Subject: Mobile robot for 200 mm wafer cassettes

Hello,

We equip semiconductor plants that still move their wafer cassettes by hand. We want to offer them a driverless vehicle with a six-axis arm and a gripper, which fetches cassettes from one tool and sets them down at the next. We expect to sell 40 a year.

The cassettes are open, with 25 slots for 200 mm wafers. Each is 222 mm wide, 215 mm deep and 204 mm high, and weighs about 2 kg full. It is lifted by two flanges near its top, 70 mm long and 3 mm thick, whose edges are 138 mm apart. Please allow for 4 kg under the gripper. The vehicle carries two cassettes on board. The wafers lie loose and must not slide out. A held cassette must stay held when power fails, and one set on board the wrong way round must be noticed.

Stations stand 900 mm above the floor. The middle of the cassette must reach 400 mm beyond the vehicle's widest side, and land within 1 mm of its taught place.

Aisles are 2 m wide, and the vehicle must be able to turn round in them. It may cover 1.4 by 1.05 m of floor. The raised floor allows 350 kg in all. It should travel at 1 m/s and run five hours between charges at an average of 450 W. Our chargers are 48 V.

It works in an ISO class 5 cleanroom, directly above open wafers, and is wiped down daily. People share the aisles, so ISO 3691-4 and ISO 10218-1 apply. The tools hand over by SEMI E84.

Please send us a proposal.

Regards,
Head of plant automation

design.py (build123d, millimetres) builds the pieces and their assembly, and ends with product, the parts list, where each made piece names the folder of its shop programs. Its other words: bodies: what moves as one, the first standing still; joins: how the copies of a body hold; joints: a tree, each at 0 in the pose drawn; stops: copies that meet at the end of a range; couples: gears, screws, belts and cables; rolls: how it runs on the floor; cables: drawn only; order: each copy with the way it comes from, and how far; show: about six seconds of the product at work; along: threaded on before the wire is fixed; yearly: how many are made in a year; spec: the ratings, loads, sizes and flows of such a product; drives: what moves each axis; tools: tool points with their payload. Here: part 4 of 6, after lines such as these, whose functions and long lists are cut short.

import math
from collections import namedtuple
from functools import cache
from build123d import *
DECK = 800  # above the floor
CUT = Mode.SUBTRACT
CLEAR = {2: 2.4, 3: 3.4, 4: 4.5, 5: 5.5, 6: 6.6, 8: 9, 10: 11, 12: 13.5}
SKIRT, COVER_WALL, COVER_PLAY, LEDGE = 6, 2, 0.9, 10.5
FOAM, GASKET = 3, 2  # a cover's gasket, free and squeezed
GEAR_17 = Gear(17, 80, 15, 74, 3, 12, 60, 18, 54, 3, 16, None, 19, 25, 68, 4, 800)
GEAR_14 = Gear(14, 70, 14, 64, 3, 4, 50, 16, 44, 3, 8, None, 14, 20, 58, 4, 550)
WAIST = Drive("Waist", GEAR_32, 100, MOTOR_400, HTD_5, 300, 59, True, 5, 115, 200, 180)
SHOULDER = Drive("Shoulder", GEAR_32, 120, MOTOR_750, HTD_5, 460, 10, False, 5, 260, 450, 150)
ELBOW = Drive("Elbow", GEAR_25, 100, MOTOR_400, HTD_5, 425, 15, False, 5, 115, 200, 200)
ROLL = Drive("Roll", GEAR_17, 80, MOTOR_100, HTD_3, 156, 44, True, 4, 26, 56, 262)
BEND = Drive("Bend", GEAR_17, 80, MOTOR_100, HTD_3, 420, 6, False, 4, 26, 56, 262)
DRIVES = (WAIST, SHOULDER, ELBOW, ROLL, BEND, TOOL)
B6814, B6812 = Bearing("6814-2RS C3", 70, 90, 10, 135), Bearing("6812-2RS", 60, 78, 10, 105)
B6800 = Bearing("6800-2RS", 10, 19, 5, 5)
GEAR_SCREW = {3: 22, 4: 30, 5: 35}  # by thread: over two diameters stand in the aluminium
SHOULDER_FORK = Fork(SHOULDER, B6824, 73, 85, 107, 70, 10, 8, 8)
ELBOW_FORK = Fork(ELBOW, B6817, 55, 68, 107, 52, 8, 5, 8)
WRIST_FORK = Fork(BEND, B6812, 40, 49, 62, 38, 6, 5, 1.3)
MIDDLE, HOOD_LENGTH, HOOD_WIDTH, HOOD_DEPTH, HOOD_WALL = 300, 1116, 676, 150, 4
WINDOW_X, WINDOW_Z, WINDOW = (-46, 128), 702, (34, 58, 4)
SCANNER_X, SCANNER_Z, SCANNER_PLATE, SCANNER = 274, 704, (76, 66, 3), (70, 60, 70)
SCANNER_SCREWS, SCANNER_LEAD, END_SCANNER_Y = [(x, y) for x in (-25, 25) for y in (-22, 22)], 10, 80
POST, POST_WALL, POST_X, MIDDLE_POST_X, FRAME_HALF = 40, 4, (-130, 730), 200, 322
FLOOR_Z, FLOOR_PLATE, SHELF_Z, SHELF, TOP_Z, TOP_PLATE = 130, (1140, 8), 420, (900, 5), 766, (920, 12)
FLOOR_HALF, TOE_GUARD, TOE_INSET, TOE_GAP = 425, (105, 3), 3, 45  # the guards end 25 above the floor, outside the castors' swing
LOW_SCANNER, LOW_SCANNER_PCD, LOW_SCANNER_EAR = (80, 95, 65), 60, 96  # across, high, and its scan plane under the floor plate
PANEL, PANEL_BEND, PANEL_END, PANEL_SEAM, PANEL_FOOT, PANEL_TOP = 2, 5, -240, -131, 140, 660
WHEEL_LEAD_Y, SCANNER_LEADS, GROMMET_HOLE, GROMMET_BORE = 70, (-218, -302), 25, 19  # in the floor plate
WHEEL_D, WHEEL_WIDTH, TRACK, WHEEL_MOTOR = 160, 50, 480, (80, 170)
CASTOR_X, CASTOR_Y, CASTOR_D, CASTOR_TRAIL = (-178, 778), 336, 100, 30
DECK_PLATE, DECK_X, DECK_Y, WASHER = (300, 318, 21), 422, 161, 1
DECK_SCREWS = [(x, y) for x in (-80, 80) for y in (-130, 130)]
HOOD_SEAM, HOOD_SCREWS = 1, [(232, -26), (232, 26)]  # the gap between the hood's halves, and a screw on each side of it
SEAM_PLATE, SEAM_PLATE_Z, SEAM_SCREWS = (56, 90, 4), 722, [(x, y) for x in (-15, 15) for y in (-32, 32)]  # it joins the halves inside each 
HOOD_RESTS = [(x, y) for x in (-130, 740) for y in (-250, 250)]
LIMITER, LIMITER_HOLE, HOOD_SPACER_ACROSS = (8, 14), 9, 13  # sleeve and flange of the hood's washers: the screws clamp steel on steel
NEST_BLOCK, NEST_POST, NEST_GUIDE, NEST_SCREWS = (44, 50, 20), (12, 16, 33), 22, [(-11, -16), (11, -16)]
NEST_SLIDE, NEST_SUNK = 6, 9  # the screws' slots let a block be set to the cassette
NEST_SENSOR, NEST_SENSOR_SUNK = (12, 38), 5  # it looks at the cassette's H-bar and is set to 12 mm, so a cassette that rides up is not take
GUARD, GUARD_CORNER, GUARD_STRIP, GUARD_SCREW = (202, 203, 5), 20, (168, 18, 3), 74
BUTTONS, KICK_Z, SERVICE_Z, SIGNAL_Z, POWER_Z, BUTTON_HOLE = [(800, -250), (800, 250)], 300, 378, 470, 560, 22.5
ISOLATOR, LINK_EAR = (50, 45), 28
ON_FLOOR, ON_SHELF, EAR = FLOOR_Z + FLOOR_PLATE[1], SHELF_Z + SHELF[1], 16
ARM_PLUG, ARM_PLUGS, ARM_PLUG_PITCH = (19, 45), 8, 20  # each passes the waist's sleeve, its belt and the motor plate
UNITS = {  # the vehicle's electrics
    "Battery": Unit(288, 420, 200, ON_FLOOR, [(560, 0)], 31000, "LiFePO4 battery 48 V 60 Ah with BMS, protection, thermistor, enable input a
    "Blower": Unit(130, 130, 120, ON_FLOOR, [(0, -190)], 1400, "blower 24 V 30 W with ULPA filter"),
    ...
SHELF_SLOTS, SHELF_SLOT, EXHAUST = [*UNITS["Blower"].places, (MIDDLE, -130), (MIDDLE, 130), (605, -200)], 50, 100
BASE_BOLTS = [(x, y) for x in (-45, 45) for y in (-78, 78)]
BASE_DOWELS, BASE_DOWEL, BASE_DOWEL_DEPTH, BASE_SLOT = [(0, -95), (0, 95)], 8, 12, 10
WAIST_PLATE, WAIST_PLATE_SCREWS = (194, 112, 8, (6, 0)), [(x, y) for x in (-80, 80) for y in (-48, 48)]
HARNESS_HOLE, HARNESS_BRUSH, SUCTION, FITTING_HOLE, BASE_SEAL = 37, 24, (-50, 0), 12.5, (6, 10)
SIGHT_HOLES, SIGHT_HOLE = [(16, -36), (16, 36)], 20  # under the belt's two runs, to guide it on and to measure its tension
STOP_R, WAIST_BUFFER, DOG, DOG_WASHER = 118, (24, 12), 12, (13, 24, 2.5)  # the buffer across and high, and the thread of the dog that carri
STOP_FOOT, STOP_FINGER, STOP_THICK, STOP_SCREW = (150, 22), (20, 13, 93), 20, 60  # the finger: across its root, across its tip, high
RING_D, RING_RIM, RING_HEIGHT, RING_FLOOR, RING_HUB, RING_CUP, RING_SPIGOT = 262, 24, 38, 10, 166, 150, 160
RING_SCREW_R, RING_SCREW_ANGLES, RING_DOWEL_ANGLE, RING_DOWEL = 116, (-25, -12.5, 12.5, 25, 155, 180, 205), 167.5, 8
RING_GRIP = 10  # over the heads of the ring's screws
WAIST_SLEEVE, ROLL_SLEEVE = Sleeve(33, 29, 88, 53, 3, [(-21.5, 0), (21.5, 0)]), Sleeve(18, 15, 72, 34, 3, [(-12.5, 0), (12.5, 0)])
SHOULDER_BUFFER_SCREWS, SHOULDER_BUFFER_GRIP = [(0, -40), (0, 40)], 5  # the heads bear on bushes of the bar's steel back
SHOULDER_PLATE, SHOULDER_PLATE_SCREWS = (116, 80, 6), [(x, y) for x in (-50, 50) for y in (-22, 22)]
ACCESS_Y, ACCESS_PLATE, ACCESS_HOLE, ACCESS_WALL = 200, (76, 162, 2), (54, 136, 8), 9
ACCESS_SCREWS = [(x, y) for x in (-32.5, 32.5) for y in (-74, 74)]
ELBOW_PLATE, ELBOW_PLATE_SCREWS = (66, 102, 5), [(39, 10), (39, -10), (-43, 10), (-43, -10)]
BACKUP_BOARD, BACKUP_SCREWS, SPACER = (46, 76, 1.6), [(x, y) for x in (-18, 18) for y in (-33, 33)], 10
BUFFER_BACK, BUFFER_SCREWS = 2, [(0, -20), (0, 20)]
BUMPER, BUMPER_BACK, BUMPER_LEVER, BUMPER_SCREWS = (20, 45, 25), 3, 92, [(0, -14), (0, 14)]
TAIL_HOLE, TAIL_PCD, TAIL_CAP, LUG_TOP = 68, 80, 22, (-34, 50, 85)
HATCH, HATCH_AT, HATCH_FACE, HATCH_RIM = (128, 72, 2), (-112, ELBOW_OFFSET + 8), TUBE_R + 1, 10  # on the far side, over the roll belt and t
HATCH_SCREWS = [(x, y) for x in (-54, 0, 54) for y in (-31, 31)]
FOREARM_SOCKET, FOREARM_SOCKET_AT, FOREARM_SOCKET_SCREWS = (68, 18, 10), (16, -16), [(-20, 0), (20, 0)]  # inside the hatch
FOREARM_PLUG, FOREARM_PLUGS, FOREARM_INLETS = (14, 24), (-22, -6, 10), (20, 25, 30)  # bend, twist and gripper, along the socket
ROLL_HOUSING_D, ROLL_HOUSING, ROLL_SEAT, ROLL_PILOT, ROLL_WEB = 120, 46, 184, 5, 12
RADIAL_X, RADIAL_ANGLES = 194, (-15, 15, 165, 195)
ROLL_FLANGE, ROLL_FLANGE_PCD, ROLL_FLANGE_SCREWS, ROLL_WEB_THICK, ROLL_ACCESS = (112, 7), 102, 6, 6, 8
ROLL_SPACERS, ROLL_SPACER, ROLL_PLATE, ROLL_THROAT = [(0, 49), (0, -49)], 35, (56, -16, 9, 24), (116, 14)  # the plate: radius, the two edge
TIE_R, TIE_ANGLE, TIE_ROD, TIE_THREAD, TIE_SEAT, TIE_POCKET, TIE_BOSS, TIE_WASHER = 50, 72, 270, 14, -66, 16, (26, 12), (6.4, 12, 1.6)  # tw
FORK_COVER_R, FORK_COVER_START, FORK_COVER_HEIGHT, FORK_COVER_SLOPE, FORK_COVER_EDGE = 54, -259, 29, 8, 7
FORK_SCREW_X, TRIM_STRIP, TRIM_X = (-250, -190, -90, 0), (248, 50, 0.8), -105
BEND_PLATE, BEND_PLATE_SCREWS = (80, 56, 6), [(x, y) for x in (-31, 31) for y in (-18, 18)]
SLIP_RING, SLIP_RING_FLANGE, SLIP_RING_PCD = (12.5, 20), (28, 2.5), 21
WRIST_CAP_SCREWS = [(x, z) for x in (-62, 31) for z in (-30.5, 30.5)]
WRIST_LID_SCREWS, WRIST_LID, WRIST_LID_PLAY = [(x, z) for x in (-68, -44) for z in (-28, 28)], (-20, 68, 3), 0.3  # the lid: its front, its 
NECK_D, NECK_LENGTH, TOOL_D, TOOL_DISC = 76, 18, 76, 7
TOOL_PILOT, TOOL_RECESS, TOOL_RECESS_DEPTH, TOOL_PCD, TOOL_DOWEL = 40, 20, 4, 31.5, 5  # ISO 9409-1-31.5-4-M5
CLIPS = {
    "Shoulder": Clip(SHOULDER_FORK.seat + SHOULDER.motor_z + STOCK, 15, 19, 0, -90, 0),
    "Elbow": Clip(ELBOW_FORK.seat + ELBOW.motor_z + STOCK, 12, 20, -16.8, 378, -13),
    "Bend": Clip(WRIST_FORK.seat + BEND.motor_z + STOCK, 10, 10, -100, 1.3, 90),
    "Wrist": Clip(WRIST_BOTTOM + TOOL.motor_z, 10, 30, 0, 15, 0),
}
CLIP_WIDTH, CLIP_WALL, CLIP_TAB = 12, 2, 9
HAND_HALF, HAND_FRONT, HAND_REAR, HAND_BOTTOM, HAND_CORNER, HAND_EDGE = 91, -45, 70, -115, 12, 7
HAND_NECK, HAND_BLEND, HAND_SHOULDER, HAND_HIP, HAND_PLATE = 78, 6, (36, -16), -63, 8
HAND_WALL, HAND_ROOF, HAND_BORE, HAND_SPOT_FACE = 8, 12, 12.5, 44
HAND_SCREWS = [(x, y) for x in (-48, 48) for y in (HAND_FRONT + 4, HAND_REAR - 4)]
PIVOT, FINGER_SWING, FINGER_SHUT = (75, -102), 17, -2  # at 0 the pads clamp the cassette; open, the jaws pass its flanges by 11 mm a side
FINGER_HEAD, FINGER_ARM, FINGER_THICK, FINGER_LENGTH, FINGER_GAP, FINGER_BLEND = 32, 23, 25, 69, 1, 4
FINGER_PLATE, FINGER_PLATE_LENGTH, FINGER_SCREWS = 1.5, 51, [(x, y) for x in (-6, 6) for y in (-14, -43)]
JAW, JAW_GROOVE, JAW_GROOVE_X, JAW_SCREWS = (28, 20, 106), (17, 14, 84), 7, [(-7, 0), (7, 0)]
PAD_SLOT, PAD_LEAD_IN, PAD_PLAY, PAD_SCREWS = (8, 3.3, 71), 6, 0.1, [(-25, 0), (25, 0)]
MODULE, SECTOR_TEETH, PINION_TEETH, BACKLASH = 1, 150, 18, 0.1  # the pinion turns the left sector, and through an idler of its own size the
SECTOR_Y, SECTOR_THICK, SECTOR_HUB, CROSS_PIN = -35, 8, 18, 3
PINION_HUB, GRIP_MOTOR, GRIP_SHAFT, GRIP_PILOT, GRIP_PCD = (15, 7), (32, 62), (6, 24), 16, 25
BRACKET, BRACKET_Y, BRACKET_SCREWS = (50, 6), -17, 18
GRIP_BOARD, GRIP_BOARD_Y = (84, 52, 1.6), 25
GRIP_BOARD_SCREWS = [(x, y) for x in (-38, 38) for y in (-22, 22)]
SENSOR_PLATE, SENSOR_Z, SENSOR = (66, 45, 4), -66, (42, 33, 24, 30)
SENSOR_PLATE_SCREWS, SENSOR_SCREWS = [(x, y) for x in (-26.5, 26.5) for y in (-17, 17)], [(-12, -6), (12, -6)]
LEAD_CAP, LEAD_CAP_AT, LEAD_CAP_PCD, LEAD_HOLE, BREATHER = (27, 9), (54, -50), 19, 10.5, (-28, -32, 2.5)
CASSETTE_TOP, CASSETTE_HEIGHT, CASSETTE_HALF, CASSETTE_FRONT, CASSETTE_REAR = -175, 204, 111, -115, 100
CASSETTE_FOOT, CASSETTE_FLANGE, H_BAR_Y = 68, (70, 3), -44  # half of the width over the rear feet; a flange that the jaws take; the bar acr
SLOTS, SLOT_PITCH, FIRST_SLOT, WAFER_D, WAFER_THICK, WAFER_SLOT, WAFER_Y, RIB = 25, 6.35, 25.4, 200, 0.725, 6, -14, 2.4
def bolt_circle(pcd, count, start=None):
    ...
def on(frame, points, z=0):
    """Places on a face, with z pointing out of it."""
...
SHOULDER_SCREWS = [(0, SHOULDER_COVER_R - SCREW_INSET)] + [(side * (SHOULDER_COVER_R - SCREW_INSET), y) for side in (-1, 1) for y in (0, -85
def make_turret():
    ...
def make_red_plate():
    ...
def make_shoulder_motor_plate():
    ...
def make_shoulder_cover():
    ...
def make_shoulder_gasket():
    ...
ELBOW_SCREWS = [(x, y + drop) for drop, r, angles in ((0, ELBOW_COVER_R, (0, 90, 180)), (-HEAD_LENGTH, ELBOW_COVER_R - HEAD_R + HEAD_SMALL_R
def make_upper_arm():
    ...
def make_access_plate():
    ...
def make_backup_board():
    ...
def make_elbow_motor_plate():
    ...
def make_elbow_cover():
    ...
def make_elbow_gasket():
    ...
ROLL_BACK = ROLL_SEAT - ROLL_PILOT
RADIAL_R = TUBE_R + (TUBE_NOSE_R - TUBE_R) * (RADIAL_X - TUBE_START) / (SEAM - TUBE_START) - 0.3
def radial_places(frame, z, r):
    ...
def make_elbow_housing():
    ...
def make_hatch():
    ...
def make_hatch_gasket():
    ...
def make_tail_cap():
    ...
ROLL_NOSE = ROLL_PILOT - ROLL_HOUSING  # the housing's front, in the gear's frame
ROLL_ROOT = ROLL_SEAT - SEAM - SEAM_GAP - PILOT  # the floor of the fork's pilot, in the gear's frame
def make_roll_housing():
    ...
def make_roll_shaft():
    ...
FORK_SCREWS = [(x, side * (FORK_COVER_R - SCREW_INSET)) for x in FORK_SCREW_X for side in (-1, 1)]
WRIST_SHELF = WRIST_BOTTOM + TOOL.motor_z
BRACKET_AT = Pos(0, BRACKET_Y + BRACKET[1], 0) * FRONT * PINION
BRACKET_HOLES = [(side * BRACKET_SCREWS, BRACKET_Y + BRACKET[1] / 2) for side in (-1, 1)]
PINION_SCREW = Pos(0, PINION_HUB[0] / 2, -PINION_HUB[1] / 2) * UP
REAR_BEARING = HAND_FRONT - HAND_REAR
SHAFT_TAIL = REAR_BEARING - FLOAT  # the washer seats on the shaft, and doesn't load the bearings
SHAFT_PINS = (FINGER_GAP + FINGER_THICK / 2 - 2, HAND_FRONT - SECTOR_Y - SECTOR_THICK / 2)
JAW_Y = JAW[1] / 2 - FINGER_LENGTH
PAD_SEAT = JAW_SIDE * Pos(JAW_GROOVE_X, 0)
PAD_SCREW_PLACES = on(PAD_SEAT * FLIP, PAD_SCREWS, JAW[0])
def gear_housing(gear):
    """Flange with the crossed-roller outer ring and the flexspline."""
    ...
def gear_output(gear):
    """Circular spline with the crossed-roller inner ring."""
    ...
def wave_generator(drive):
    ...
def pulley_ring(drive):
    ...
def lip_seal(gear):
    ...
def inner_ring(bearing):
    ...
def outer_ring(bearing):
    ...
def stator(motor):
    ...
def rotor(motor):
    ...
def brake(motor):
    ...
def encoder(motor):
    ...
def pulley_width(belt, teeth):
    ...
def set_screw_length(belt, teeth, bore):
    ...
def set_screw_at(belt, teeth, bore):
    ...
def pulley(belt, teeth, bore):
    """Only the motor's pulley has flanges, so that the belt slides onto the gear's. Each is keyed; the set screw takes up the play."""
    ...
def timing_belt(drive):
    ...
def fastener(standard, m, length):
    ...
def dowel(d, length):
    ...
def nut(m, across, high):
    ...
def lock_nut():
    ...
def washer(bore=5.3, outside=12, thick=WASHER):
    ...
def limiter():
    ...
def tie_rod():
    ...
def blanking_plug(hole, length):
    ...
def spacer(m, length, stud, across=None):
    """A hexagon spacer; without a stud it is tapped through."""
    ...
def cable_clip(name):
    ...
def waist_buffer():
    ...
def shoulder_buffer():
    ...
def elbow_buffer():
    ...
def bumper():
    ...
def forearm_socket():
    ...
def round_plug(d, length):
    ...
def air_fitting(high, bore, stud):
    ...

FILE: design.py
def cassette():
    """It stands on z = 0; the open front faces -y."""
    half, front, rear, high, wall = CASSETTE_HALF, CASSETTE_FRONT, CASSETTE_REAR, CASSETTE_HEIGHT, 3
    side, knee, foot = WAFER_D / 2 + 1.5, (70, 66), CASSETTE_FOOT - 2 * wall
    grip, (length, thick) = PIVOT[0] - JAW[0] / 2, CASSETTE_FLANGE
    lip = PIVOT[1] + JAW_Y - (PAD_SLOT[1] - thick) / 2 - CASSETTE_TOP + high
    middle = HAND_FRONT - FINGER_GAP + JAW[2] / 2 + JAW_GROOVE_X
    rib = plate(polygon([(side - 8, front + 6), (side + 1, front + 1), (side + 1, 30), (knee[0] + 1, knee[1] + 1), (foot + 1, 73), (foot + 1, rear - 2), (foot - 2, rear - 2), (foot - 2, 64), (side - 8, 22)]), RIB)
    with BuildPart() as carrier:
        prism(polygon([(side, front), (half, front), (half, front + 4), (side + wall, front + 4), (side + wall, 32), (knee[0] + wall, knee[1] + wall), (foot + 2 * wall, 74), (foot + 2 * wall, rear),
                       (foot, rear), (foot, 72), knee, (side, 30)]), 0, high)
        for y in (76, 88):
            prism(oblong(10, 7, 0, (foot + wall, y + 4)), 14, high - 16, CUT)
        add([Pos(0, 0, FIRST_SLOT + (i - 0.5) * SLOT_PITCH - RIB / 2) * rib for i in range(SLOTS + 1)])
        prism(polygon([(0, front + 24), (50, front + 24), (side, front + 2), (side + 1, front + 2), (side + 1, 31), (foot + 1, 72), (0, 72)]), high - wall, high)
        prism(polygon([(side - 12, front), (side + 1, front), (side + 1, 31), (foot + 1, 72), (foot + 1, rear), (foot - 6, rear), (foot - 6, 64), (side - 12, 20)]), 0, 10)
        prism(oblong(side, 14, 0, (side / 2, H_BAR_Y)), 0, 9)
        prism(oblong(wall, length - thick, 0, (grip - 1 - wall / 2, middle)), high - 1, lip)
        prism(oblong(length, thick, thick, (middle, lip)), grip - 1 - wall, grip + PAD_SLOT[0], frame=RIGHT)
        mirror(about=Plane.YZ)
    return carrier.part


def wafer():
    return plate(circle(WAFER_D), WAFER_THICK)


# ---- Bought: the vehicle's units
@cache
def electrical_unit(name):
    unit = UNITS[name]
    with BuildPart() as case:
        prism(oblong(unit.length, unit.width, 3), 0, unit.height - 8)
        prism(oblong(min(unit.length, 60), unit.width + 2 * EAR, 3), 0, 2)
        prism(oblong(unit.length - 12, 16, 1), unit.height - 8, unit.height)  # terminal block
        drill(on(HERE, [(0, side * (unit.width + EAR) / 2) for side in (-1, 1)], 2), CLEAR[5], 2)
    return case.part


def wheel_motor():
    (d, length), start, top = WHEEL_MOTOR, -WHEEL_WIDTH / 2 - 5, FLOOR_Z - WHEEL_D / 2
    with BuildPart() as case:
        turned([(0, start - length), (d / 2, start - length, 3), (d / 2, start, 2), (12.55, start), (12.55, start - 30), (0, start - 30)])
        prism(oblong(110, 16, 0, (0, top - 8)), -135, -45)
        drill([Pos(x, top, z) * UP for x, z in WHEEL_FOOT], 8, 16)
    return case.part


def drive_wheel():
    half, r = WHEEL_WIDTH / 2, WHEEL_D / 2
    with BuildPart() as wheel:
        turned([(0, -half - 34.9), (12.5, -half - 34.9), (12.5, -half), (r, -half, 4), (r, half, 4), (r - 20, half), (r - 24, half - 12), (0, half - 12)])
    return wheel.part


def grommet(hole, thick, bore):
    r = hole / 2
    with BuildPart() as ring:
        turned([(bore / 2, -3, 0.5), (r - 1, -3), (r + 0.6, 0), (r, 0), (r, thick), (r + 2, thick), (r + 2, thick + 2, 1), (bore / 2, thick + 2, 0.5)])
    return ring.part


def castor_stem():
    with BuildPart() as stem:
        turned([(0, -14), (10, -14), (10, -6), (32, -6), (32, 0), (6, 0), (6, 24, 1), (0, 24)])
    return stem.part


CASTOR_AXLE = Pos(-CASTOR_TRAIL, 0, CASTOR_D / 2 - FLOOR_Z) * FRONT


def castor_fork():
    x, z = -CASTOR_TRAIL, CASTOR_D / 2 - FLOOR_Z
    with BuildPart() as fork:
        prism(polygon([(-30, -12), (x - 14, z - 12, 10), (x + 14, z - 12, 10), (30, -12)]), -21, 21, frame=FRONT)
        prism(oblong(200, 36), z - 20, -18, CUT)
        disc(64, -18, -6.1)
        disc(20.1, -14.1, -6, CUT)
        disc(12, -21, 21, frame=CASTOR_AXLE)
    return fork.part


def castor_wheel():
    with BuildPart() as wheel:
        turned([(6.05, -17.9), (16, -17.9), (16, -15), (CASTOR_D / 2, -15, 3), (CASTOR_D / 2, 15, 3), (16, 15), (16, 17.9), (6.05, 17.9)])
    return wheel.part


def scanner():
    width, high, deep = SCANNER
    nose = Pos(0, 0, deep - width / 2) * UP
    with BuildPart() as body:
        prism(Rot(0, 0, 180) * arch(width / 2, deep - width / 2, 0), -high / 2, high / 2, frame=nose)
        fillet(body.edges().filter_by(lambda e: abs(abs(e.center().Y) - high / 2) < 0.01 and e.center().Z > 1), 5)
        prism(Rot(0, 0, 180) * arch(width / 2 + 1.5, deep - width / 2 - 8, 0), -4, 4, frame=nose)  # the band under the window
        for angle in (-75, -110):
            disc(3, -1, 0.4, frame=nose * on_rim(width / 2, 9 - high / 2, angle))  # its two lamps
        drill(on(FLIP, SCANNER_SCREWS), 4, 8)
    return body.part


def low_scanner():
    """It hangs from z = 0, with its window round the scan plane."""
    d, high, plane = LOW_SCANNER
    with BuildPart() as body:
        turned([(0, 0), (d / 2, 0), (d / 2, 14 - plane, 2), (d / 2 - 3, 14 - plane), (d / 2 - 11, 8 - high), (d / 2 - 6, 8 - high), (d / 2 - 6, -high, 3), (0, -high)])
        drill(on(HERE, bolt_circle(LOW_SCANNER_PCD, 4)), 5, 10)
    return body.part


def optical_link():
    high = TOP_Z - TOP_PLATE[1] - WINDOW_Z + WINDOW[1] / 2 + 4
    with BuildPart() as body:
        prism(oblong(WINDOW[0] + 10, 28, 3), -high, 0)
        for drop in (WINDOW[1] / 2 - 9, WINDOW[1] / 2 + 17):
            disc(16, 13, 15, CUT, (0, drop - high), FRONT)
        add(Pos(0, 0, -3) * plate(oblong(2 * LINK_EAR + 12, 28, 3), 3, [([(-LINK_EAR, 0), (LINK_EAR, 0)], CLEAR[4])]))
    return body.part


def nest_sensor():
    with BuildPart() as barrel:
        disc(NEST_SENSOR[0], -NEST_SENSOR[1], 0)
    return barrel.part


def panel_unit(*front):
    """A device for a 22 mm hole, with this profile ahead of its bezel."""
    with BuildPart() as device:
        turned([(0, -34), (10, -34), (10, -16), (11, -16), (11, 0), (15, 0), (15, 8), *front])
    return device.part


def stop_button():
    return panel_unit((9, 8), (9, 14), (20, 14), (20, 24, 4), (0, 26))


def key_switch():
    with BuildPart() as switch:
        add(panel_unit((9, 8), (9, 11, 1), (0, 11)))
        prism(oblong(2, 9), 5, 11, CUT)
    return switch.part


def push_button():
    return panel_unit((10, 8), (10, 10, 1), (0, 10))


def brake_selector():
    with BuildPart() as switch:
        add(panel_unit((12, 8), (12, 12, 1), (0, 12)))
        prism(oblong(6, 22, 2), 12, 24)
    return switch.part


def signal_lamp():
    return panel_unit((14, 8), (14, 20, 5), (0, 20))


def isolator():
    """It is held from behind the panel; the key comes out, so that the vehicle stays off."""
    d, deep = ISOLATOR
    with BuildPart() as switch:
        turned([(0, -PANEL - deep), (d / 2, -PANEL - deep, 3), (d / 2, -PANEL), (11, -PANEL), (11, 14, 1), (0, 14)])
        prism(oblong(6, 20, 2), 14, 36)
    return switch.part


def panel_socket():
    return panel_unit((9, 8), (9, -4), (0, -4))


# ---- Where the copies stand
def sides(link, frames, z):
    return [link * frame * Pos(0, 0, z) for frame in frames]


def spread(frames, points, z=0):
    return [place for frame in frames for place in on(frame, points, z)]


def far_seat(link, fork):
    return link * FAR * Pos(0, 0, fork.seat)


def bearing_at(link, fork):
    return link * FAR * Pos(0, 0, fork.face - fork.bearing.width)


def pulley_at(drive, x=0):
    return GEAR_AT[drive.name] * Pos(x, 0, pulley_z(drive))


FINGERS = on(HAND_AT * HAND_FACE, PIVOTS)
DECK_PLATES = [Pos(0, 0, DECK + WASHER) * deck for deck in DECKS]
PINION_TURN = (PINION_ANGLE * (1 + SECTOR_TEETH / PINION_TEETH) + 180 / PINION_TEETH) % (360 / PINION_TEETH)  # a gap meets the sector's tooth
GRIP_GEARS = HAND_AT * Pos(0, SECTOR_Y + SECTOR_THICK, 0) * FRONT * PINION
PINION_AT, IDLER_AT = GRIP_GEARS * Rot(0, 0, PINION_TURN), GRIP_GEARS * Pos(IDLER_CENTRES, 0) * Rot(0, 0, 180 / PINION_TEETH - PINION_TURN)
IDLER_PIN_AT = HAND_AT * BRACKET_AT * Pos(IDLER_CENTRES, 0, BRACKET[1])
GRIP_SHAFT_AT = PINION_AT * Pos(0, 0, SECTOR_Y + SECTOR_THICK - BRACKET_Y - BRACKET[1])
SENSOR_AT, LEAD_CAP_ON = HAND_AT * HAND_FACE * Pos(0, SENSOR_Z), HAND_AT * HAND_FACE * Pos(*LEAD_CAP_AT)
GRIP_BOARD_AT, BACKUP_AT = HAND_AT * HAND_FLOOR * Pos(0, GRIP_BOARD_Y, SPACER), UPPER_AT * ACCESS * FLIP * Pos(0, 0, SPACER)
CASSETTE_AT = HAND_AT * Pos(0, 0, CASSETTE_TOP - CASSETTE_HEIGHT)
STUB_AT = {"Shoulder": far_seat(TURRET_AT, SHOULDER_FORK), "Elbow": far_seat(UPPER_AT * HEAD, ELBOW_FORK), "Bend": FORK_AT * FLIP * Pos(0, 0, WRIST_FORK.seat)}
COVERED = {"Shoulder": (TURRET_AT, SHOULDER_SIDES, SHOULDER_FORK, SHOULDER_SCREWS), "Elbow": (UPPER_AT, ELBOW_SIDES, ELBOW_FORK, ELBOW_SCREWS), "Fork": (FORK_AT, FORK_SIDES, WRIST_FORK, FORK_SCREWS)}
ENCODER_AT = {name: place * Rot(0, 0, 90 * (name == "Roll")) for name, place in MOTOR_AT.items()}
HOOD_SPACER = DECK - HOOD_WALL - TOP_Z

SLEEVE_AT = {"Waist": RING_AT * Pos(0, 0, RING_FLOOR) * FLIP, "Roll": GEAR_AT["Roll"] * Pos(0, 0, -GEAR_17.reach - ROLL_WEB_THICK), "Twist": HAND_AT * Pos(0, 0, TOOL_RECESS_DEPTH)}
CLIP_FEET = {name: side * clip_foot(name) for name, side in zip(CLIPS, (TURRET_AT * FAR, UPPER_AT * FAR, FORK_AT * FLIP, WRIST_AT * UP))}
UNDER_PLATE = BASE_AT * Pos(0, 0, -WAIST.plate)
JAWS = [finger * Pos(0, JAW_Y, FINGER_GAP) * Rot(0, 0, turn) for finger, turn in zip(FINGERS, (0, 180))]
TIE_SEATS = [seat_at * FLIP for seat_at in on(ELBOW_AT * TUBE, TIE_RODS, TIE_SEAT)]
DOG_AT = RING_AT * Pos(STOP_R, 0, RING_HEIGHT - RING_RIM) * FLIP
SLIP_RING_AT = WRIST_AT * UP * Pos(0, 0, WRIST_SHELF)
ARM_SOCKET_TOP = Pos(*UNITS["Arm socket"].places[0], ON_SHELF + UNITS["Arm socket"].height)
HATCH_ON = ELBOW_AT * HATCH_SEAT * Pos(0, 0, GASKET)
FOREARM_SOCKET_ON = HATCH_ON * Pos(*FOREARM_SOCKET_AT) * FLIP
BUMPERS = {"Tail bumper": ELBOW_AT * TAIL_BUMPER, "Front bumper": UPPER_AT * FRONT_BUMPER}

PLACES = {
    "Corner post": [Pos(x, side * POST_Y, ON_FLOOR) * Rot(0, 0, 90 + 90 * side) for x in POST_X for side in (-1, 1)],
    "Middle post": [Pos(MIDDLE_POST_X, side * POST_Y, ON_FLOOR) * Rot(0, 0, 90 + 90 * side) for side in (-1, 1)],
    "Side toe guard": [end * Pos(FLOOR_END + TOE_GAP + SIDE_TOE / 2, TOE_IN - FLOOR_HALF, FLOOR_Z - TOE_GUARD[0] / 2) * FRONT for end in ENDS],
    "End toe guard": [end * Pos(FLOOR_END + TOE_IN, TOE_GAP + END_TOE / 2 - FLOOR_HALF, FLOOR_Z - TOE_GUARD[0] / 2) * LEFT for end in ENDS],
    "Low scanner": [corner * Pos(0, 0, FLOOR_Z) for corner in LOW_SCANNERS],
    "End panel": ENDS,
    "Side panel": SIDE_PANELS[:-1],
    "Side window": SIDE_PANELS[-1:],
    "Grommet": on(HERE, GROMMETS, FLOOR_Z),
    "Shelf grommet": on(HERE, SHELF_SLOTS, SHELF_Z),
    "Wheel motor": WHEELS,
    "Drive wheel": WHEELS,
    "Castor stem": on(HERE, CASTORS, FLOOR_Z),
    "Castor fork": on(HERE, CASTORS, FLOOR_Z),
    "Castor wheel": [place * CASTOR_AXLE for place in on(HERE, CASTORS, FLOOR_Z)],
    "Castor nut": on(HERE, CASTORS, ON_FLOOR),
    **{name: on(HERE, unit.places, unit.z) for name, unit in UNITS.items()},
    "Arm plug": on(ARM_SOCKET_TOP, [(ARM_PLUG_PITCH * (i - (ARM_PLUGS - 1) / 2), 0) for i in range(ARM_PLUGS)]),
    "Optical link": [Pos(x, LINK_Y, TOP_Z - TOP_PLATE[1]) for x in WINDOW_X],
    "Hood spacer": on(HERE, SPACERS, TOP_Z),
    "Hood washer": on(HERE, SPACERS[: -len(HOOD_RESTS)], DECK),
    "Seam plate": [face * Pos(0, 0, -HOOD_WALL) * FLIP for face in SEAM_FACES],
    "Window reveal": REVEALS,
    "Scanner plate": SCANNERS,
    "Scanner": [place * Pos(0, 0, SCANNER_PLATE[2]) for place in SCANNERS],
    "Stop button": on(HERE, BUTTONS, DECK),
    "Stop button nut": on(HERE, BUTTONS, DECK - HOOD_WALL - 5),
    "Kick button": [end * KICK for end in ENDS],
    "Kick button nut": [end * KICK * Pos(0, 0, -PANEL - 5) for end in ENDS],
    "Key switch": [ENDS[0] * SERVICE],
    "Charging socket": [ENDS[1] * SERVICE],
    "Signal lamp": [end * SIGNAL for end in ENDS],
    "Reset button": [ENDS[0] * POWER],
    "Isolator": [ENDS[1] * POWER],
    "Isolator nut": [ENDS[1] * POWER],
    "Brake selector": [ENDS[0] * SELECT],
    "Release button": [ENDS[0] * RELEASE],
    "Pendant socket": [ENDS[1] * SELECT],
    "Supply socket": [ENDS[1] * RELEASE],
    "Service nut": [end * hole * Pos(0, 0, -PANEL - 5) for end, holes in zip(ENDS, ((SERVICE, SIGNAL, SELECT, RELEASE, POWER), (SERVICE, SIGNAL, SELECT, RELEASE))) for hole in holes],
    "Deck plate": DECK_PLATES,
    "Nest sensor": [deck * UNDER_H_BAR * Pos(0, 0, DECK_PLATE[2] - NEST_SENSOR_SUNK) for deck in DECK_PLATES],
    "Nest block": [deck * block * Pos(0, 0, DECK_PLATE[2]) for deck in DECK_PLATES for block in NEST_BLOCKS],
    "Nest guide": [deck * guide * Pos(0, 0, DECK_PLATE[2]) for deck in DECK_PLATES for guide in NEST_GUIDES],
    "Guard": [deck * face for deck, face in zip(DECK_PLATES, GUARD_FACES)],
    "Guard strip": [deck * face * Pos(0, 0, GUARD[2]) for deck, face in zip(DECK_PLATES, GUARD_FACES)],
    "Base dowel": on(BASE_AT, BASE_DOWELS, -10),
    "Sight plug": on(UNDER_PLATE * FLIP, SIGHT_HOLES),
    **{f"{name} gasket": sides(link, frames, fork.rim) for name, (link, frames, fork, _) in COVERED.items()},
    **{f"{name} cover": sides(link, frames, fork.rim + GASKET + COVER_WALL - LEDGE_Z) for name, (link, frames, fork, _) in COVERED.items()},
    "Trim strip": [place * Pos(TRIM_X, 0) for place in sides(FORK_AT, FORK_SIDES, WRIST_FORK.rim + GASKET + COVER_WALL - LEDGE_Z + FORK_COVER_HEIGHT)],
    **{f"{name} clip post": [foot] for name, foot in CLIP_FEET.items()},
    **{f"{name} clip": [foot * Pos(0, 0, CLIPS[name].post)] for name, foot in CLIP_FEET.items()},
    "Shoulder buffer": [TURRET_AT * rebate for rebate in REBATES],
    "Backup spacer": on(BACKUP_AT, BACKUP_SCREWS, -SPACER),
    **{name: [place] for name, place in BUMPERS.items()},
    "Forearm plug": on(FOREARM_SOCKET_ON, [(x, 0) for x in FOREARM_PLUGS], FOREARM_SOCKET[2]),
    **{f"{d.name} pulley ring": [pulley_at(d) * Pos(0, 0, pulley_width(d.belt, d.belt.big))] for d in DRIVES},
    "Roll bearing inner": [GEAR_AT["Roll"] * Pos(0, 0, ROLL_NOSE + i * B6814.width) for i in (1, 0)],
    "Roll bearing outer": [GEAR_AT["Roll"] * Pos(0, 0, ROLL_NOSE + i * B6814.width) for i in (1, 0)],
    "Roll spacer": on(GEAR_AT["Roll"], ROLL_SPACERS, ROLL_PILOT),
    "Roll plug": on(GEAR_AT["Roll"], bolt_circle(ROLL_FLANGE_PCD, ROLL_FLANGE_SCREWS, 0), ROLL_PILOT),
    "Tie rod": [place * Pos(0, 0, TIE_ROD - TIE_THREAD - ROLL_BACK + TIE_SEAT) for place in TIE_SEATS],
    "Tie washer": TIE_SEATS,
    "Tie nut": [place * Pos(0, 0, TIE_WASHER[2]) for place in TIE_SEATS],
    "Finger shaft": FINGERS,
    "Finger": FINGERS,
    "Finger plate": [finger * Pos(0, 0, FINGER_GAP + FINGER_THICK) for finger in FINGERS],
    "Jaw": JAWS,
    "Jaw pad": [jaw * PAD_SEAT for jaw in JAWS],
    "Finger bearing inner": [finger * Pos(0, 0, z) for finger in FINGERS for z in (-B6800.width, REAR_BEARING)],
    "Finger bearing outer": [finger * Pos(0, 0, z) for finger in FINGERS for z in (-B6800.width, REAR_BEARING)],
    "Finger washer": [finger * Pos(0, 0, SHAFT_TAIL) * FLIP for finger in FINGERS],
    "Finger pin": [finger * Pos(0, -12, SHAFT_PINS[0]) * UP for finger in FINGERS],
    "Sector pin": [finger * Pos(0, 8, SHAFT_PINS[1]) * DOWN for finger in FINGERS],
    "Board spacer": on(GRIP_BOARD_AT, GRIP_BOARD_SCREWS, -SPACER),
}

CAP, BUTTON, SUNK, GRUB, SHOULDERED = "ISO4762", "ISO7380", "ISO10642", "ISO4026", "shoulder screw"
# The gears' screws are of class 12.9, tightened for the aluminium: M5 to 6 N m, M4 to 3 and M3 to 1.3, at which each ring grips with 1.5 times its drive's peak or more.
# Screws in the arm and the gripper are set with threadlocker, but for those in plastics; the covers' have a nylon patch.
SCREWS = {  # standard, thread, length, places
    "Wheel screw": (CAP, 8, 20, on(HERE, WHEEL_SCREWS, ON_FLOOR)),
    "Floor screw": (CAP, 5, 10, on(HERE, unit_holes(ON_FLOOR), ON_FLOOR + 2)),
    "Shelf screw": (CAP, 5, 8, on(HERE, unit_holes(ON_SHELF), ON_SHELF + 2)),
    "Low scanner screw": (CAP, 5, 16, spread(LOW_SCANNERS, bolt_circle(LOW_SCANNER_PCD, 4), ON_FLOOR)),
    "Link screw": (CAP, 4, 12, [place * FLIP for place in on(HERE, LINK_SCREWS, TOP_Z - TOP_PLATE[1] - 3)]),
    "Stop post screw": (CAP, 10, 35, on(BASE_AT, STOP_SCREWS, STOP_FOOT[1])),
    "End panel screw": (BUTTON, 4, 8, [end * place for end in ENDS for place in END_PANEL_SCREWS]),
    "Side panel screw": (BUTTON, 4, 8, spread(SIDE_PANELS, SIDE_PANEL_SCREWS, PANEL)),
    "Scanner screw": (BUTTON, 4, 12, spread([place * FLIP for place in SCANNERS], SCANNER_SCREWS, HOOD_WALL)),
    "Hood screw": (CAP, 5, 12, on(HERE, HOOD_SCREWS, DECK + WASHER)),
    "Seam screw": (BUTTON, 4, 8, spread(SEAM_FACES, SEAM_SCREWS)),
    "Deck screw": (CAP, 5, 30, spread(DECK_PLATES, DECK_SCREWS, DECK_PLATE[2] - 6)),
    "Nest screw": (CAP, 4, 20, [place for name, hand in (("Nest block", 1), ("Nest guide", -1)) for place in spread(PLACES[name], nest_screws(hand), NEST_BLOCK[2] - NEST_SUNK)]),
    "Guard screw": (BUTTON, 4, 16, spread(PLACES["Guard strip"], GUARD_SCREWS, GUARD_STRIP[2])),
    "Base bolt": (CAP, 12, 30, on(BASE_AT * FLIP, BASE_BOLTS, TOP_PLATE[1])),
    "Ring screw": (CAP, 6, 20, [RING_AT * Pos(x, y, RING_HEIGHT - RING_GRIP) * FLIP for x, y in RING_SCREWS]),
    **{f"{name} sleeve screw": (CAP, 3, 8, on(SLEEVE_AT[name] * FLIP, sleeve.screws, sleeve.thick)) for name, sleeve in (("Waist", WAIST_SLEEVE), ("Roll", ROLL_SLEEVE))},
    "Stop dog": (CAP, DOG, 35, [DOG_AT * Pos(0, 0, DOG_WASHER[2] + WAIST_BUFFER[1])]),
    "Waist plate screw": (CAP, 5, 12, on(BASE_AT * FLIP, WAIST_PLATE_SCREWS, WAIST.plate)),
    "Shoulder plate screw": (CAP, 5, 16, on(TURRET_AT * Pos(0, -centres(SHOULDER)), SHOULDER_PLATE_SCREWS, pad_z(SHOULDER_FORK) + SHOULDER.plate)),
    "Elbow plate screw": (CAP, 4, 12, on(MOTOR_AT["Elbow"], ELBOW_PLATE_SCREWS, ELBOW.plate)),
    "Roll plate screw": (CAP, 4, 12, on(GEAR_AT["Roll"], ROLL_SPACERS, ROLL.motor_z)),
    "Bend plate screw": (CAP, 4, 10, on(MOTOR_AT["Bend"], BEND_PLATE_SCREWS, BEND.plate)),
    **{f"{f.drive.name} stub screw": (CAP, f.drive.gear.flange_m, length, on(STUB_AT[f.drive.name], stub_holes(f.drive.gear), f.stub)) for f, length in ((SHOULDER_FORK, 16), (ELBOW_FORK, 12), (WRIST_FORK, 10))},
    **{f"{name} cover screw": (SHOULDERED, 3, 9, spread(PLACES[f"{name} cover"], points, LEDGE_Z)) for name, (*_, points) in COVERED.items()},
    **{f"{name} clip screw": (CAP, 4, 8, spread(PLACES[f"{name} clip"], [(0, 0)], CLIP_WALL)) for name in CLIPS},
    "Access screw": (BUTTON, 3, 8, on(UPPER_AT * ACCESS, ACCESS_SCREWS, ACCESS_PLATE[2])),
    "Backup plate screw": (BUTTON, 3, 6, on(UPPER_AT * ACCESS, BACKUP_SCREWS, ACCESS_PLATE[2])),
    "Backup board screw": (BUTTON, 3, 6, on(BACKUP_AT, BACKUP_SCREWS, BACKUP_BOARD[2])),
    "Shoulder buffer screw": (BUTTON, 4, 12, spread(PLACES["Shoulder buffer"], SHOULDER_BUFFER_SCREWS, SHOULDER_BUFFER_GRIP)),
    "Elbow buffer screw": (BUTTON, 4, 8, on(UPPER_AT * BUFFER_SEAT, BUFFER_SCREWS, BUFFER_BACK)),
    **{f"{name} screw": (CAP, 4, 10, on(place, BUMPER_SCREWS, BUMPER_BACK)) for name, place in BUMPERS.items()},
    "Hatch screw": (SHOULDERED, 3, 9, on(HATCH_ON, HATCH_SCREWS, HATCH[2])),
    "Forearm socket screw": (BUTTON, 3, 6, on(FOREARM_SOCKET_ON * FLIP, FOREARM_SOCKET_SCREWS, HATCH[2])),
    "Radial screw": (SUNK, 4, 10, radial_places(ELBOW_AT * TUBE, RADIAL_X, RADIAL_R)),
    "Tail screw": (CAP, 3, 8, on(ELBOW_AT * TAIL_FACE, bolt_circle(TAIL_PCD, 4), 3)),
    "Fork screw": (CAP, 4, 16, on(GEAR_AT["Roll"], bolt_circle(ROLL_FLANGE_PCD, ROLL_FLANGE_SCREWS, 0), ROLL_ROOT + ROLL_FLANGE[1])),
    "Wrist cap screw": (CAP, 3, 8, on(WRIST_AT * WRIST_ROOF, WRIST_CAP_SCREWS, 3)),
    "Wrist lid screw": (SHOULDERED, 3, 9, on(WRIST_AT * WRIST_FLOOR, WRIST_LID_SCREWS)),
    "Slip ring screw": (CAP, 3, 6, on(SLIP_RING_AT, bolt_circle(SLIP_RING_PCD, 3), SLIP_RING_FLANGE[1])),
    "Gripper screw": (CAP, 5, 20, on(HAND_AT * FLIP, bolt_circle(TOOL_PCD, 4), HAND_ROOF)),
    "Gripper plate screw": (CAP, 3, 10, [HAND_AT * HAND_FLOOR * Pos(x, y, 4 - HAND_PLATE) * FLIP for x, y in HAND_SCREWS]),
    "Bracket screw": (CAP, 3, 10, [HAND_AT * HAND_FLOOR * Pos(x, y, 4 - HAND_PLATE) * FLIP for x, y in BRACKET_HOLES]),
    "Grip motor screw": (CAP, 3, 10, on(HAND_AT * BRACKET_AT, bolt_circle(GRIP_PCD, 4), BRACKET[1])),
    "Pinion screw": (GRUB, 3, 5, [PINION_AT * PINION_SCREW]),
    "Gripper board screw": (BUTTON, 3, 6, on(GRIP_BOARD_AT, GRIP_BOARD_SCREWS, GRIP_BOARD[2])),
    "Finger shaft screw": (BUTTON, 5, 8, spread(PLACES["Finger washer"], [(0, 0)], WASHER)),
    "Finger plate screw": (CAP, 2, 5, spread(PLACES["Finger plate"], FINGER_SCREWS, FINGER_PLATE)),
    "Jaw screw": (CAP, 4, 30, spread([finger * Pos(0, JAW_Y) for finger in FINGERS], JAW_SCREWS, FINGER_GAP + FINGER_THICK - 5)),
    "Pad screw": (SUNK, 3, 16, [jaw * place for jaw in JAWS for place in PAD_SCREW_PLACES]),
    "Sensor screw": (SUNK, 3, 10, [SENSOR_AT * Pos(x, y) * FLIP for x, y in SENSOR_SCREWS]),
    "Sensor plate screw": (BUTTON, 3, 10, on(SENSOR_AT, SENSOR_PLATE_SCREWS, SENSOR_PLATE[2])),
    "Lead cap screw": (CAP, 2, 12, on(LEAD_CAP_ON, bolt_circle(LEAD_CAP_PCD, 3, 80), LEAD_CAP[1] - 2)),
}

for drive, web in zip(DRIVES, (RING_FLOOR, SHOULDER_FORK.web, ELBOW_FORK.web, ROLL_WEB_THICK, WRIST_FORK.web, 6)):
    gear, motor, belt, name = drive.gear, drive.motor, drive.belt, drive.name
    SCREWS[f"{name} gear screw"] = (CAP, gear.flange_m, GEAR_SCREW[gear.flange_m], on(GEAR_AT[name], flange_holes(gear), gear.thick))
    SCREWS[f"{name} output screw"] = (CAP, gear.output_m, 2 * web, on(OUTPUT_AT[name] * FLIP, output_holes(gear), gear.reach + web))
    SCREWS[f"{name} motor screw"] = (CAP, motor.m, {4: 10, 5: 12, 6: 16}[motor.m], on(MOTOR_AT[name], motor_holes(motor), drive.plate))
    for wheel, x, teeth, bore in (("pulley", 0, belt.big, gear.shaft), ("motor pulley", centres(drive), belt.small, motor.shaft)):
        SCREWS[f"{name} {wheel} screw"] = (GRUB, belt.set_m, set_screw_length(belt, teeth, bore), [pulley_at(drive, x) * set_screw_at(belt, teeth, bore)])
SCREWS["Twist gear screw"] = (CAP, 3, 35, on(GEAR_AT["Twist"] * FLIP, flange_holes(GEAR_14), NECK_LENGTH - 4))
PLACES.update({name: screw[3] for name, screw in SCREWS.items()})


def placed(name, piece):
    return [place * piece for place in PLACES[name]]


def screws(name):
    return placed(name, fastener(*SCREWS[name][:3]))


if __name__ == "__main__":
    assembly = Compound(children=[
        Pos(0, 0, FLOOR_Z) * make_floor_plate(),  # Floor plate-1
        *placed("Corner post", make_corner_post()),  # Corner post
        *placed("Middle post", make_middle_post()),  # Middle post
        Pos(0, 0, SHELF_Z) * make_shelf(),  # Shelf-1
        Pos(0, 0, TOP_Z - TOP_PLATE[1]) * make_top_plate(),  # Top plate-1
        *placed("Side toe guard", make_side_toe_guard()),  # Side toe guard
        *placed("End toe guard", make_end_toe_guard()),  # End toe guard
        *placed("Grommet", grommet(GROMMET_HOLE, FLOOR_PLATE[1], GROMMET_BORE)),  # Grommet
        *placed("Shelf grommet", grommet(SHELF_SLOT, SHELF[1], SHELF_SLOT - 8)),  # Shelf grommet
        *placed("Wheel motor", wheel_motor()),  # Wheel motor
        *placed("Drive wheel", drive_wheel()),  # Drive wheel
        *placed("Castor stem", castor_stem()),  # Castor stem
        *placed("Castor fork", castor_fork()),  # Castor fork
        *placed("Castor wheel", castor_wheel()),  # Castor wheel
        *placed("Optical link", optical_link()),  # Optical link
        *placed("Scanner", scanner()),  # Scanner
        *placed("Low scanner", low_scanner()),  # Low scanner
        *screws("Low scanner screw"),  # Low scanner screw
        *placed("Nest sensor", nest_sensor()),  # Nest sensor
        *placed("Castor nut", lock_nut()),  # Castor nut
        *placed("Battery", electrical_unit("Battery")),  # Battery
        *placed("Blower", electrical_unit("Blower")),  # Blower
        *placed("Floor camera", electrical_unit("Floor camera")),  # Floor camera
        *placed("Main fuse", electrical_unit("Main fuse")),  # Main fuse
        *placed("Precharge relay", electrical_unit("Precharge relay")),  # Precharge relay
        *placed("Insulation monitor", electrical_unit("Insulation monitor")),  # Insulation monitor
        *placed("Contactor", electrical_unit("Contactor")),  # Contactor
        *placed("Fuse block", electrical_unit("Fuse block")),  # Fuse block
        *placed("Arm supply", electrical_unit("Arm supply")),  # Arm supply
        *placed("Control supply", electrical_unit("Control supply")),  # Control supply
        *placed("Wheel amplifier", electrical_unit("Wheel amplifier")),  # Wheel amplifier
        *placed("Safety controller", electrical_unit("Safety controller")),  # Safety controller
        *placed("Computer", electrical_unit("Computer")),  # Computer
        *placed("Servo amplifier", electrical_unit("Servo amplifier")),  # Servo amplifier
        *placed("Arm socket", electrical_unit("Arm socket")),  # Arm socket
        *placed("Arm plug", round_plug(*ARM_PLUG)),  # Arm plug
        *placed("Release supply", electrical_unit("Release supply")),  # Release supply
        *placed("Brake relays", electrical_unit("Brake relays")),  # Brake relays
        *screws("Wheel screw"),  # Wheel screw
        *screws("Floor screw"),  # Floor screw
        *screws("Shelf screw"),  # Shelf screw
        *screws("Link screw"),  # Link screw
        *placed("End panel", make_end_panel()),  # End panel
        *placed("Side panel", make_side_panel()),  # Side panel
        SIDE_PANELS[-1] * make_side_window(),  # Side window-1
        *screws("End panel screw"),  # End panel screw
        *screws("Side panel screw"),  # Side panel screw
        *placed("Hood spacer", spacer(5, HOOD_SPACER, 8, HOOD_SPACER_ACROSS)),  # Hood spacer
        Pos(0, 0, DECK) * make_near_hood(),  # Near hood-1
        Pos(0, 0, DECK) * make_far_hood(),  # Far hood-1
        *placed("Seam plate", make_seam_plate()),  # Seam plate
        *screws("Seam screw"),  # Seam screw
        *placed("Window reveal", make_window_reveal()),  # Window reveal
        *placed("Hood washer", limiter()),  # Hood washer
        *placed("Scanner plate", make_scanner_plate()),  # Scanner plate
        *screws("Hood screw"),  # Hood screw
        *screws("Scanner screw"),  # Scanner screw
        *placed("Stop button", stop_button()),  # Stop button
        *placed("Stop button nut", nut(22, 28, 5)),  # Stop button nut
        *placed("Kick button", stop_button()),  # Kick button
        *placed("Kick button nut", nut(22, 28, 5)),  # Kick button nut
        *placed("Key switch", key_switch()),  # Key switch
        *placed("Charging socket", panel_socket()),  # Charging socket
        *placed("Signal lamp", signal_lamp()),  # Signal lamp
        *placed("Reset button", push_button()),  # Reset button
        *placed("Brake selector", brake_selector()),  # Brake selector
        *placed("Release button", push_button()),  # Release button
        *placed("Pendant socket", panel_socket()),  # Pendant socket
        *placed("Supply socket", panel_socket()),  # Supply socket
        *placed("Isolator", isolator()),  # Isolator
        *placed("Isolator nut", nut(22, 28, 5)),  # Isolator nut
        *placed("Service nut", nut(22, 28, 5)),  # Service nut
        *placed("Deck plate", make_deck_plate()),  # Deck plate
        *placed("Nest block", make_nest_block()),  # Nest block
        *placed("Nest guide", make_nest_guide()),  # Nest guide
        *placed("Guard", make_guard()),  # Guard
        *placed("Guard strip", make_guard_strip()),  # Guard strip
        *screws("Deck screw"),  # Deck screw
        *screws("Nest screw"),  # Nest screw
        *screws("Guard screw"),  # Guard screw
        BASE_AT * make_base(),  # Base-1
        *placed("Base dowel", dowel(BASE_DOWEL, 20)),  # Base dowel
        *screws("Base bolt"),  # Base bolt
        BASE_AT * Pos(STOP_THICK / 2 - STOP_R, 0) * LEFT * make_stop_post(),  # Stop post-1
        *screws("Stop post screw"),  # Stop post screw
        *placed("Sight plug", blanking_plug(SIGHT_HOLE, WAIST.plate)),  # Sight plug
        UNDER_PLATE * Pos(*SUCTION) * FLIP * air_fitting(20, 8, 10),  # Suction fitting-1
        BASE_AT * Pos(*SUCTION) * nut(12, 17, 4),  # Suction fitting nut-1
        UNDER_PLATE * grommet(HARNESS_HOLE, WAIST.plate, HARNESS_BRUSH),  # Harness grommet-1
        BASE_AT * Pos(0, 0, -BASE_SEAL[1]) * make_base_seal(),  # Base seal-1
        GEAR_AT["Waist"] * gear_housing(WAIST.gear),  # Waist gear housing-1
        OUTPUT_AT["Waist"] * gear_output(WAIST.gear),  # Waist gear output-1
        GEAR_AT["Waist"] * wave_generator(WAIST),  # Waist wave generator-1
        GEAR_AT["Waist"] * lip_seal(WAIST.gear),  # Waist seal-1
        pulley_at(WAIST) * pulley(WAIST.belt, WAIST.belt.big, WAIST.gear.shaft),  # Waist pulley-1
        *placed("Waist pulley ring", pulley_ring(WAIST)),  # Waist pulley ring
        pulley_at(WAIST, centres(WAIST)) * pulley(WAIST.belt, WAIST.belt.small, WAIST.motor.shaft),  # Waist motor pulley-1
        GEAR_AT["Waist"] * timing_belt(WAIST),  # Waist belt-1
        MOTOR_AT["Waist"] * stator(WAIST.motor),  # Waist stator-1
        MOTOR_AT["Waist"] * rotor(WAIST.motor),  # Waist rotor-1
        MOTOR_AT["Waist"] * brake(WAIST.motor),  # Waist brake-1
        ENCODER_AT["Waist"] * encoder(WAIST.motor),  # Waist encoder-1
        MOTOR_AT["Waist"] * make_waist_motor_plate(),  # Waist motor plate-1
        *screws("Waist plate screw"),  # Waist plate screw
        *screws("Waist gear screw"),  # Waist gear screw
        *screws("Waist output screw"),  # Waist output screw
        *screws("Waist motor screw"),  # Waist motor screw
        *screws("Waist pulley screw"),  # Waist pulley screw
        *screws("Waist motor pulley screw"),  # Waist motor pulley screw
        RING_AT * make_turret_ring(),  # Turret ring-1
        SLEEVE_AT["Waist"] * make_waist_sleeve(),  # Waist sleeve-1
        *screws("Waist sleeve screw"),  # Waist sleeve screw
        RING_AT * Pos(*RING_PIN, RING_HEIGHT - 8) * dowel(RING_DOWEL, 16),  # Ring dowel-1
        *screws("Ring screw"),  # Ring screw
        *screws("Stop dog"),  # Stop dog
        DOG_AT * washer(*DOG_WASHER),  # Dog washer-1
        DOG_AT * Pos(0, 0, DOG_WASHER[2]) * waist_buffer(),  # Waist buffer-1
        TURRET_AT * make_turret(),  # Turret-1
        TURRET_AT * TURRET_BACK * make_red_plate(),  # Red plate-1
        *placed("Shoulder buffer", shoulder_buffer()),  # Shoulder buffer
        *screws("Shoulder buffer screw"),  # Shoulder buffer screw
        GEAR_AT["Shoulder"] * gear_housing(SHOULDER.gear),  # Shoulder gear housing-1
        OUTPUT_AT["Shoulder"] * gear_output(SHOULDER.gear),  # Shoulder gear output-1
        GEAR_AT["Shoulder"] * wave_generator(SHOULDER),  # Shoulder wave generator-1
        GEAR_AT["Shoulder"] * lip_seal(SHOULDER.gear),  # Shoulder seal-1
        pulley_at(SHOULDER) * pulley(SHOULDER.belt, SHOULDER.belt.big, SHOULDER.gear.shaft),  # Shoulder pulley-1
        *placed("Shoulder pulley ring", pulley_ring(SHOULDER)),  # Shoulder pulley ring
        pulley_at(SHOULDER, centres(SHOULDER)) * pulley(SHOULDER.belt, SHOULDER.belt.small, SHOULDER.motor.shaft),  # Shoulder motor pulley-1
        GEAR_AT["Shoulder"] * timing_belt(SHOULDER),  # Shoulder belt-1
        MOTOR_AT["Shoulder"] * stator(SHOULDER.motor),  # Shoulder stator-1
        MOTOR_AT["Shoulder"] * rotor(SHOULDER.motor),  # Shoulder rotor-1
        MOTOR_AT["Shoulder"] * brake(SHOULDER.motor),  # Shoulder brake-1
        ENCODER_AT["Shoulder"] * encoder(SHOULDER.motor),  # Shoulder encoder-1
        MOTOR_AT["Shoulder"] * make_shoulder_motor_plate(),  # Shoulder motor plate-1
        *screws("Shoulder plate screw"),  # Shoulder plate screw
        *screws("Shoulder gear screw"),  # Shoulder gear screw
        *screws("Shoulder output screw"),  # Shoulder output screw
        *screws("Shoulder motor screw"),  # Shoulder motor screw
        *screws("Shoulder pulley screw"),  # Shoulder pulley screw
        *screws("Shoulder motor pulley screw"),  # Shoulder motor pulley screw
        STUB_AT["Shoulder"] * make_shoulder_stub(),  # Shoulder stub-1
        *screws("Shoulder stub screw"),  # Shoulder stub screw
        *placed("Shoulder clip post", spacer(4, CLIPS["Shoulder"].post, 6)),  # Shoulder clip post
        *placed("Shoulder clip", cable_clip("Shoulder")),  # Shoulder clip
        *screws("Shoulder clip screw"),  # Shoulder clip screw
        bearing_at(UPPER_AT, SHOULDER_FORK) * inner_ring(SHOULDER_FORK.bearing),  # Shoulder bearing inner-1
        bearing_at(UPPER_AT, SHOULDER_FORK) * outer_ring(SHOULDER_FORK.bearing),  # Shoulder bearing outer-1
        *placed("Shoulder gasket", make_shoulder_gasket()),  # Shoulder gasket
        *placed("Shoulder cover", make_shoulder_cover()),  # Shoulder cover
        *screws("Shoulder cover screw"),  # Shoulder cover screw
        UPPER_AT * make_upper_arm(),  # Upper arm-1
        UPPER_AT * ACCESS * make_access_plate(),  # Access plate-1
        BACKUP_AT * make_backup_board(),  # Backup board-1
        *placed("Backup spacer", spacer(3, SPACER, 0)),  # Backup spacer
        *screws("Access screw"),  # Access screw
        *screws("Backup plate screw"),  # Backup plate screw
        *screws("Backup board screw"),  # Backup board screw
        UPPER_AT * BUFFER_SEAT * elbow_buffer(),  # Elbow buffer-1
        *screws("Elbow buffer screw"),  # Elbow buffer screw
        *placed("Front bumper", bumper()),  # Front bumper
        *screws("Front bumper screw"),  # Front bumper screw
        GEAR_AT["Elbow"] * gear_housing(ELBOW.gear),  # Elbow gear housing-1
        OUTPUT_AT["Elbow"] * gear_output(ELBOW.gear),  # Elbow gear output-1
        GEAR_AT["Elbow"] * wave_generator(ELBOW),  # Elbow wave generator-1
        GEAR_AT["Elbow"] * lip_seal(ELBOW.gear),  # Elbow seal-1
        pulley_at(ELBOW) * pulley(ELBOW.belt, ELBOW.belt.big, ELBOW.gear.shaft),  # Elbow pulley-1
        *placed("Elbow pulley ring", pulley_ring(ELBOW)),  # Elbow pulley ring
        pulley_at(ELBOW, centres(ELBOW)) * pulley(ELBOW.belt, ELBOW.belt.small, ELBOW.motor.shaft),  # Elbow motor pulley-1
        GEAR_AT["Elbow"] * timing_belt(ELBOW),  # Elbow belt-1
        MOTOR_AT["Elbow"] * stator(ELBOW.motor),  # Elbow stator-1
        MOTOR_AT["Elbow"] * rotor(ELBOW.motor),  # Elbow rotor-1
        MOTOR_AT["Elbow"] * brake(ELBOW.motor),  # Elbow brake-1
        ENCODER_AT["Elbow"] * encoder(ELBOW.motor),  # Elbow encoder-1
        MOTOR_AT["Elbow"] * make_elbow_motor_plate(),  # Elbow motor plate-1
        *screws("Elbow plate screw"),  # Elbow plate screw
        *screws("Elbow gear screw"),  # Elbow gear screw
        *screws("Elbow output screw"),  # Elbow output screw
        *screws("Elbow motor screw"),  # Elbow motor screw
        *screws("Elbow pulley screw"),  # Elbow pulley screw
        *screws("Elbow motor pulley screw"),  # Elbow motor pulley screw
        STUB_AT["Elbow"] * make_elbow_stub(),  # Elbow stub-1
        *screws("Elbow stub screw"),  # Elbow stub screw
        *placed("Elbow clip post", spacer(4, CLIPS["Elbow"].post, 6)),  # Elbow clip post
        *placed("Elbow clip", cable_clip("Elbow")),  # Elbow clip
        *screws("Elbow clip screw"),  # Elbow clip screw
        bearing_at(ELBOW_AT, ELBOW_FORK) * inner_ring(ELBOW_FORK.bearing),  # Elbow bearing inner-1
        bearing_at(ELBOW_AT, ELBOW_FORK) * outer_ring(ELBOW_FORK.bearing),  # Elbow bearing outer-1
        *placed("Elbow gasket", make_elbow_gasket()),  # Elbow gasket
        *placed("Elbow cover", make_elbow_cover()),  # Elbow cover
        *screws("Elbow cover screw"),  # Elbow cover screw
        ELBOW_AT * make_elbow_housing(),  # Elbow housing-1
        *placed("Tail bumper", bumper()),  # Tail bumper
        *screws("Tail bumper screw"),  # Tail bumper screw
        ELBOW_AT * HATCH_SEAT * make_hatch_gasket(),  # Hatch gasket-1
        HATCH_ON * make_hatch(),  # Hatch-1
        *screws("Hatch screw"),  # Hatch screw
        FOREARM_SOCKET_ON * forearm_socket(),  # Forearm socket-1
        *screws("Forearm socket screw"),  # Forearm socket screw
        *placed("Forearm plug", round_plug(*FOREARM_PLUG)),  # Forearm plug
        ELBOW_AT * TAIL_FACE * make_tail_cap(),  # Tail cap-1
        ELBOW_AT * TAIL_FACE * Pos(0, 0, TAIL_CAP) * air_fitting(6, 7, 10),  # Air inlet-1
        ELBOW_AT * TAIL_FACE * Pos(0, 0, TAIL_CAP - 9) * nut(12, 17, 4),  # Air inlet nut-1
        *screws("Tail screw"),  # Tail screw
        *screws("Radial screw"),  # Radial screw
        *placed("Tie rod", tie_rod()),  # Tie rod
        *placed("Tie washer", washer(*TIE_WASHER)),  # Tie washer
        *placed("Tie nut", nut(6, 10, 5.2)),  # Tie nut
        *placed("Roll plug", blanking_plug(ROLL_ACCESS + 0.2, 6)),  # Roll plug
        GEAR_AT["Roll"] * make_roll_housing(),  # Roll housing-1
        GEAR_AT["Roll"] * make_roll_shaft(),  # Roll shaft-1
        SLEEVE_AT["Roll"] * make_roll_sleeve(),  # Roll sleeve-1
        *screws("Roll sleeve screw"),  # Roll sleeve screw
        *placed("Roll bearing inner", inner_ring(B6814)),  # Roll bearing inner
        *placed("Roll bearing outer", outer_ring(B6814)),  # Roll bearing outer
        *placed("Roll spacer", spacer(4, ROLL_SPACER, 7)),  # Roll spacer
        GEAR_AT["Roll"] * gear_housing(ROLL.gear),  # Roll gear housing-1
        OUTPUT_AT["Roll"] * gear_output(ROLL.gear),  # Roll gear output-1
        GEAR_AT["Roll"] * wave_generator(ROLL),  # Roll wave generator-1
        GEAR_AT["Roll"] * lip_seal(ROLL.gear),  # Roll seal-1
        pulley_at(ROLL) * pulley(ROLL.belt, ROLL.belt.big, ROLL.gear.shaft),  # Roll pulley-1
        *placed("Roll pulley ring", pulley_ring(ROLL)),  # Roll pulley ring
        pulley_at(ROLL, centres(ROLL)) * pulley(ROLL.belt, ROLL.belt.small, ROLL.motor.shaft),  # Roll motor pulley-1
        GEAR_AT["Roll"] * timing_belt(ROLL),  # Roll belt-1
        MOTOR_AT["Roll"] * stator(ROLL.motor),  # Roll stator-1
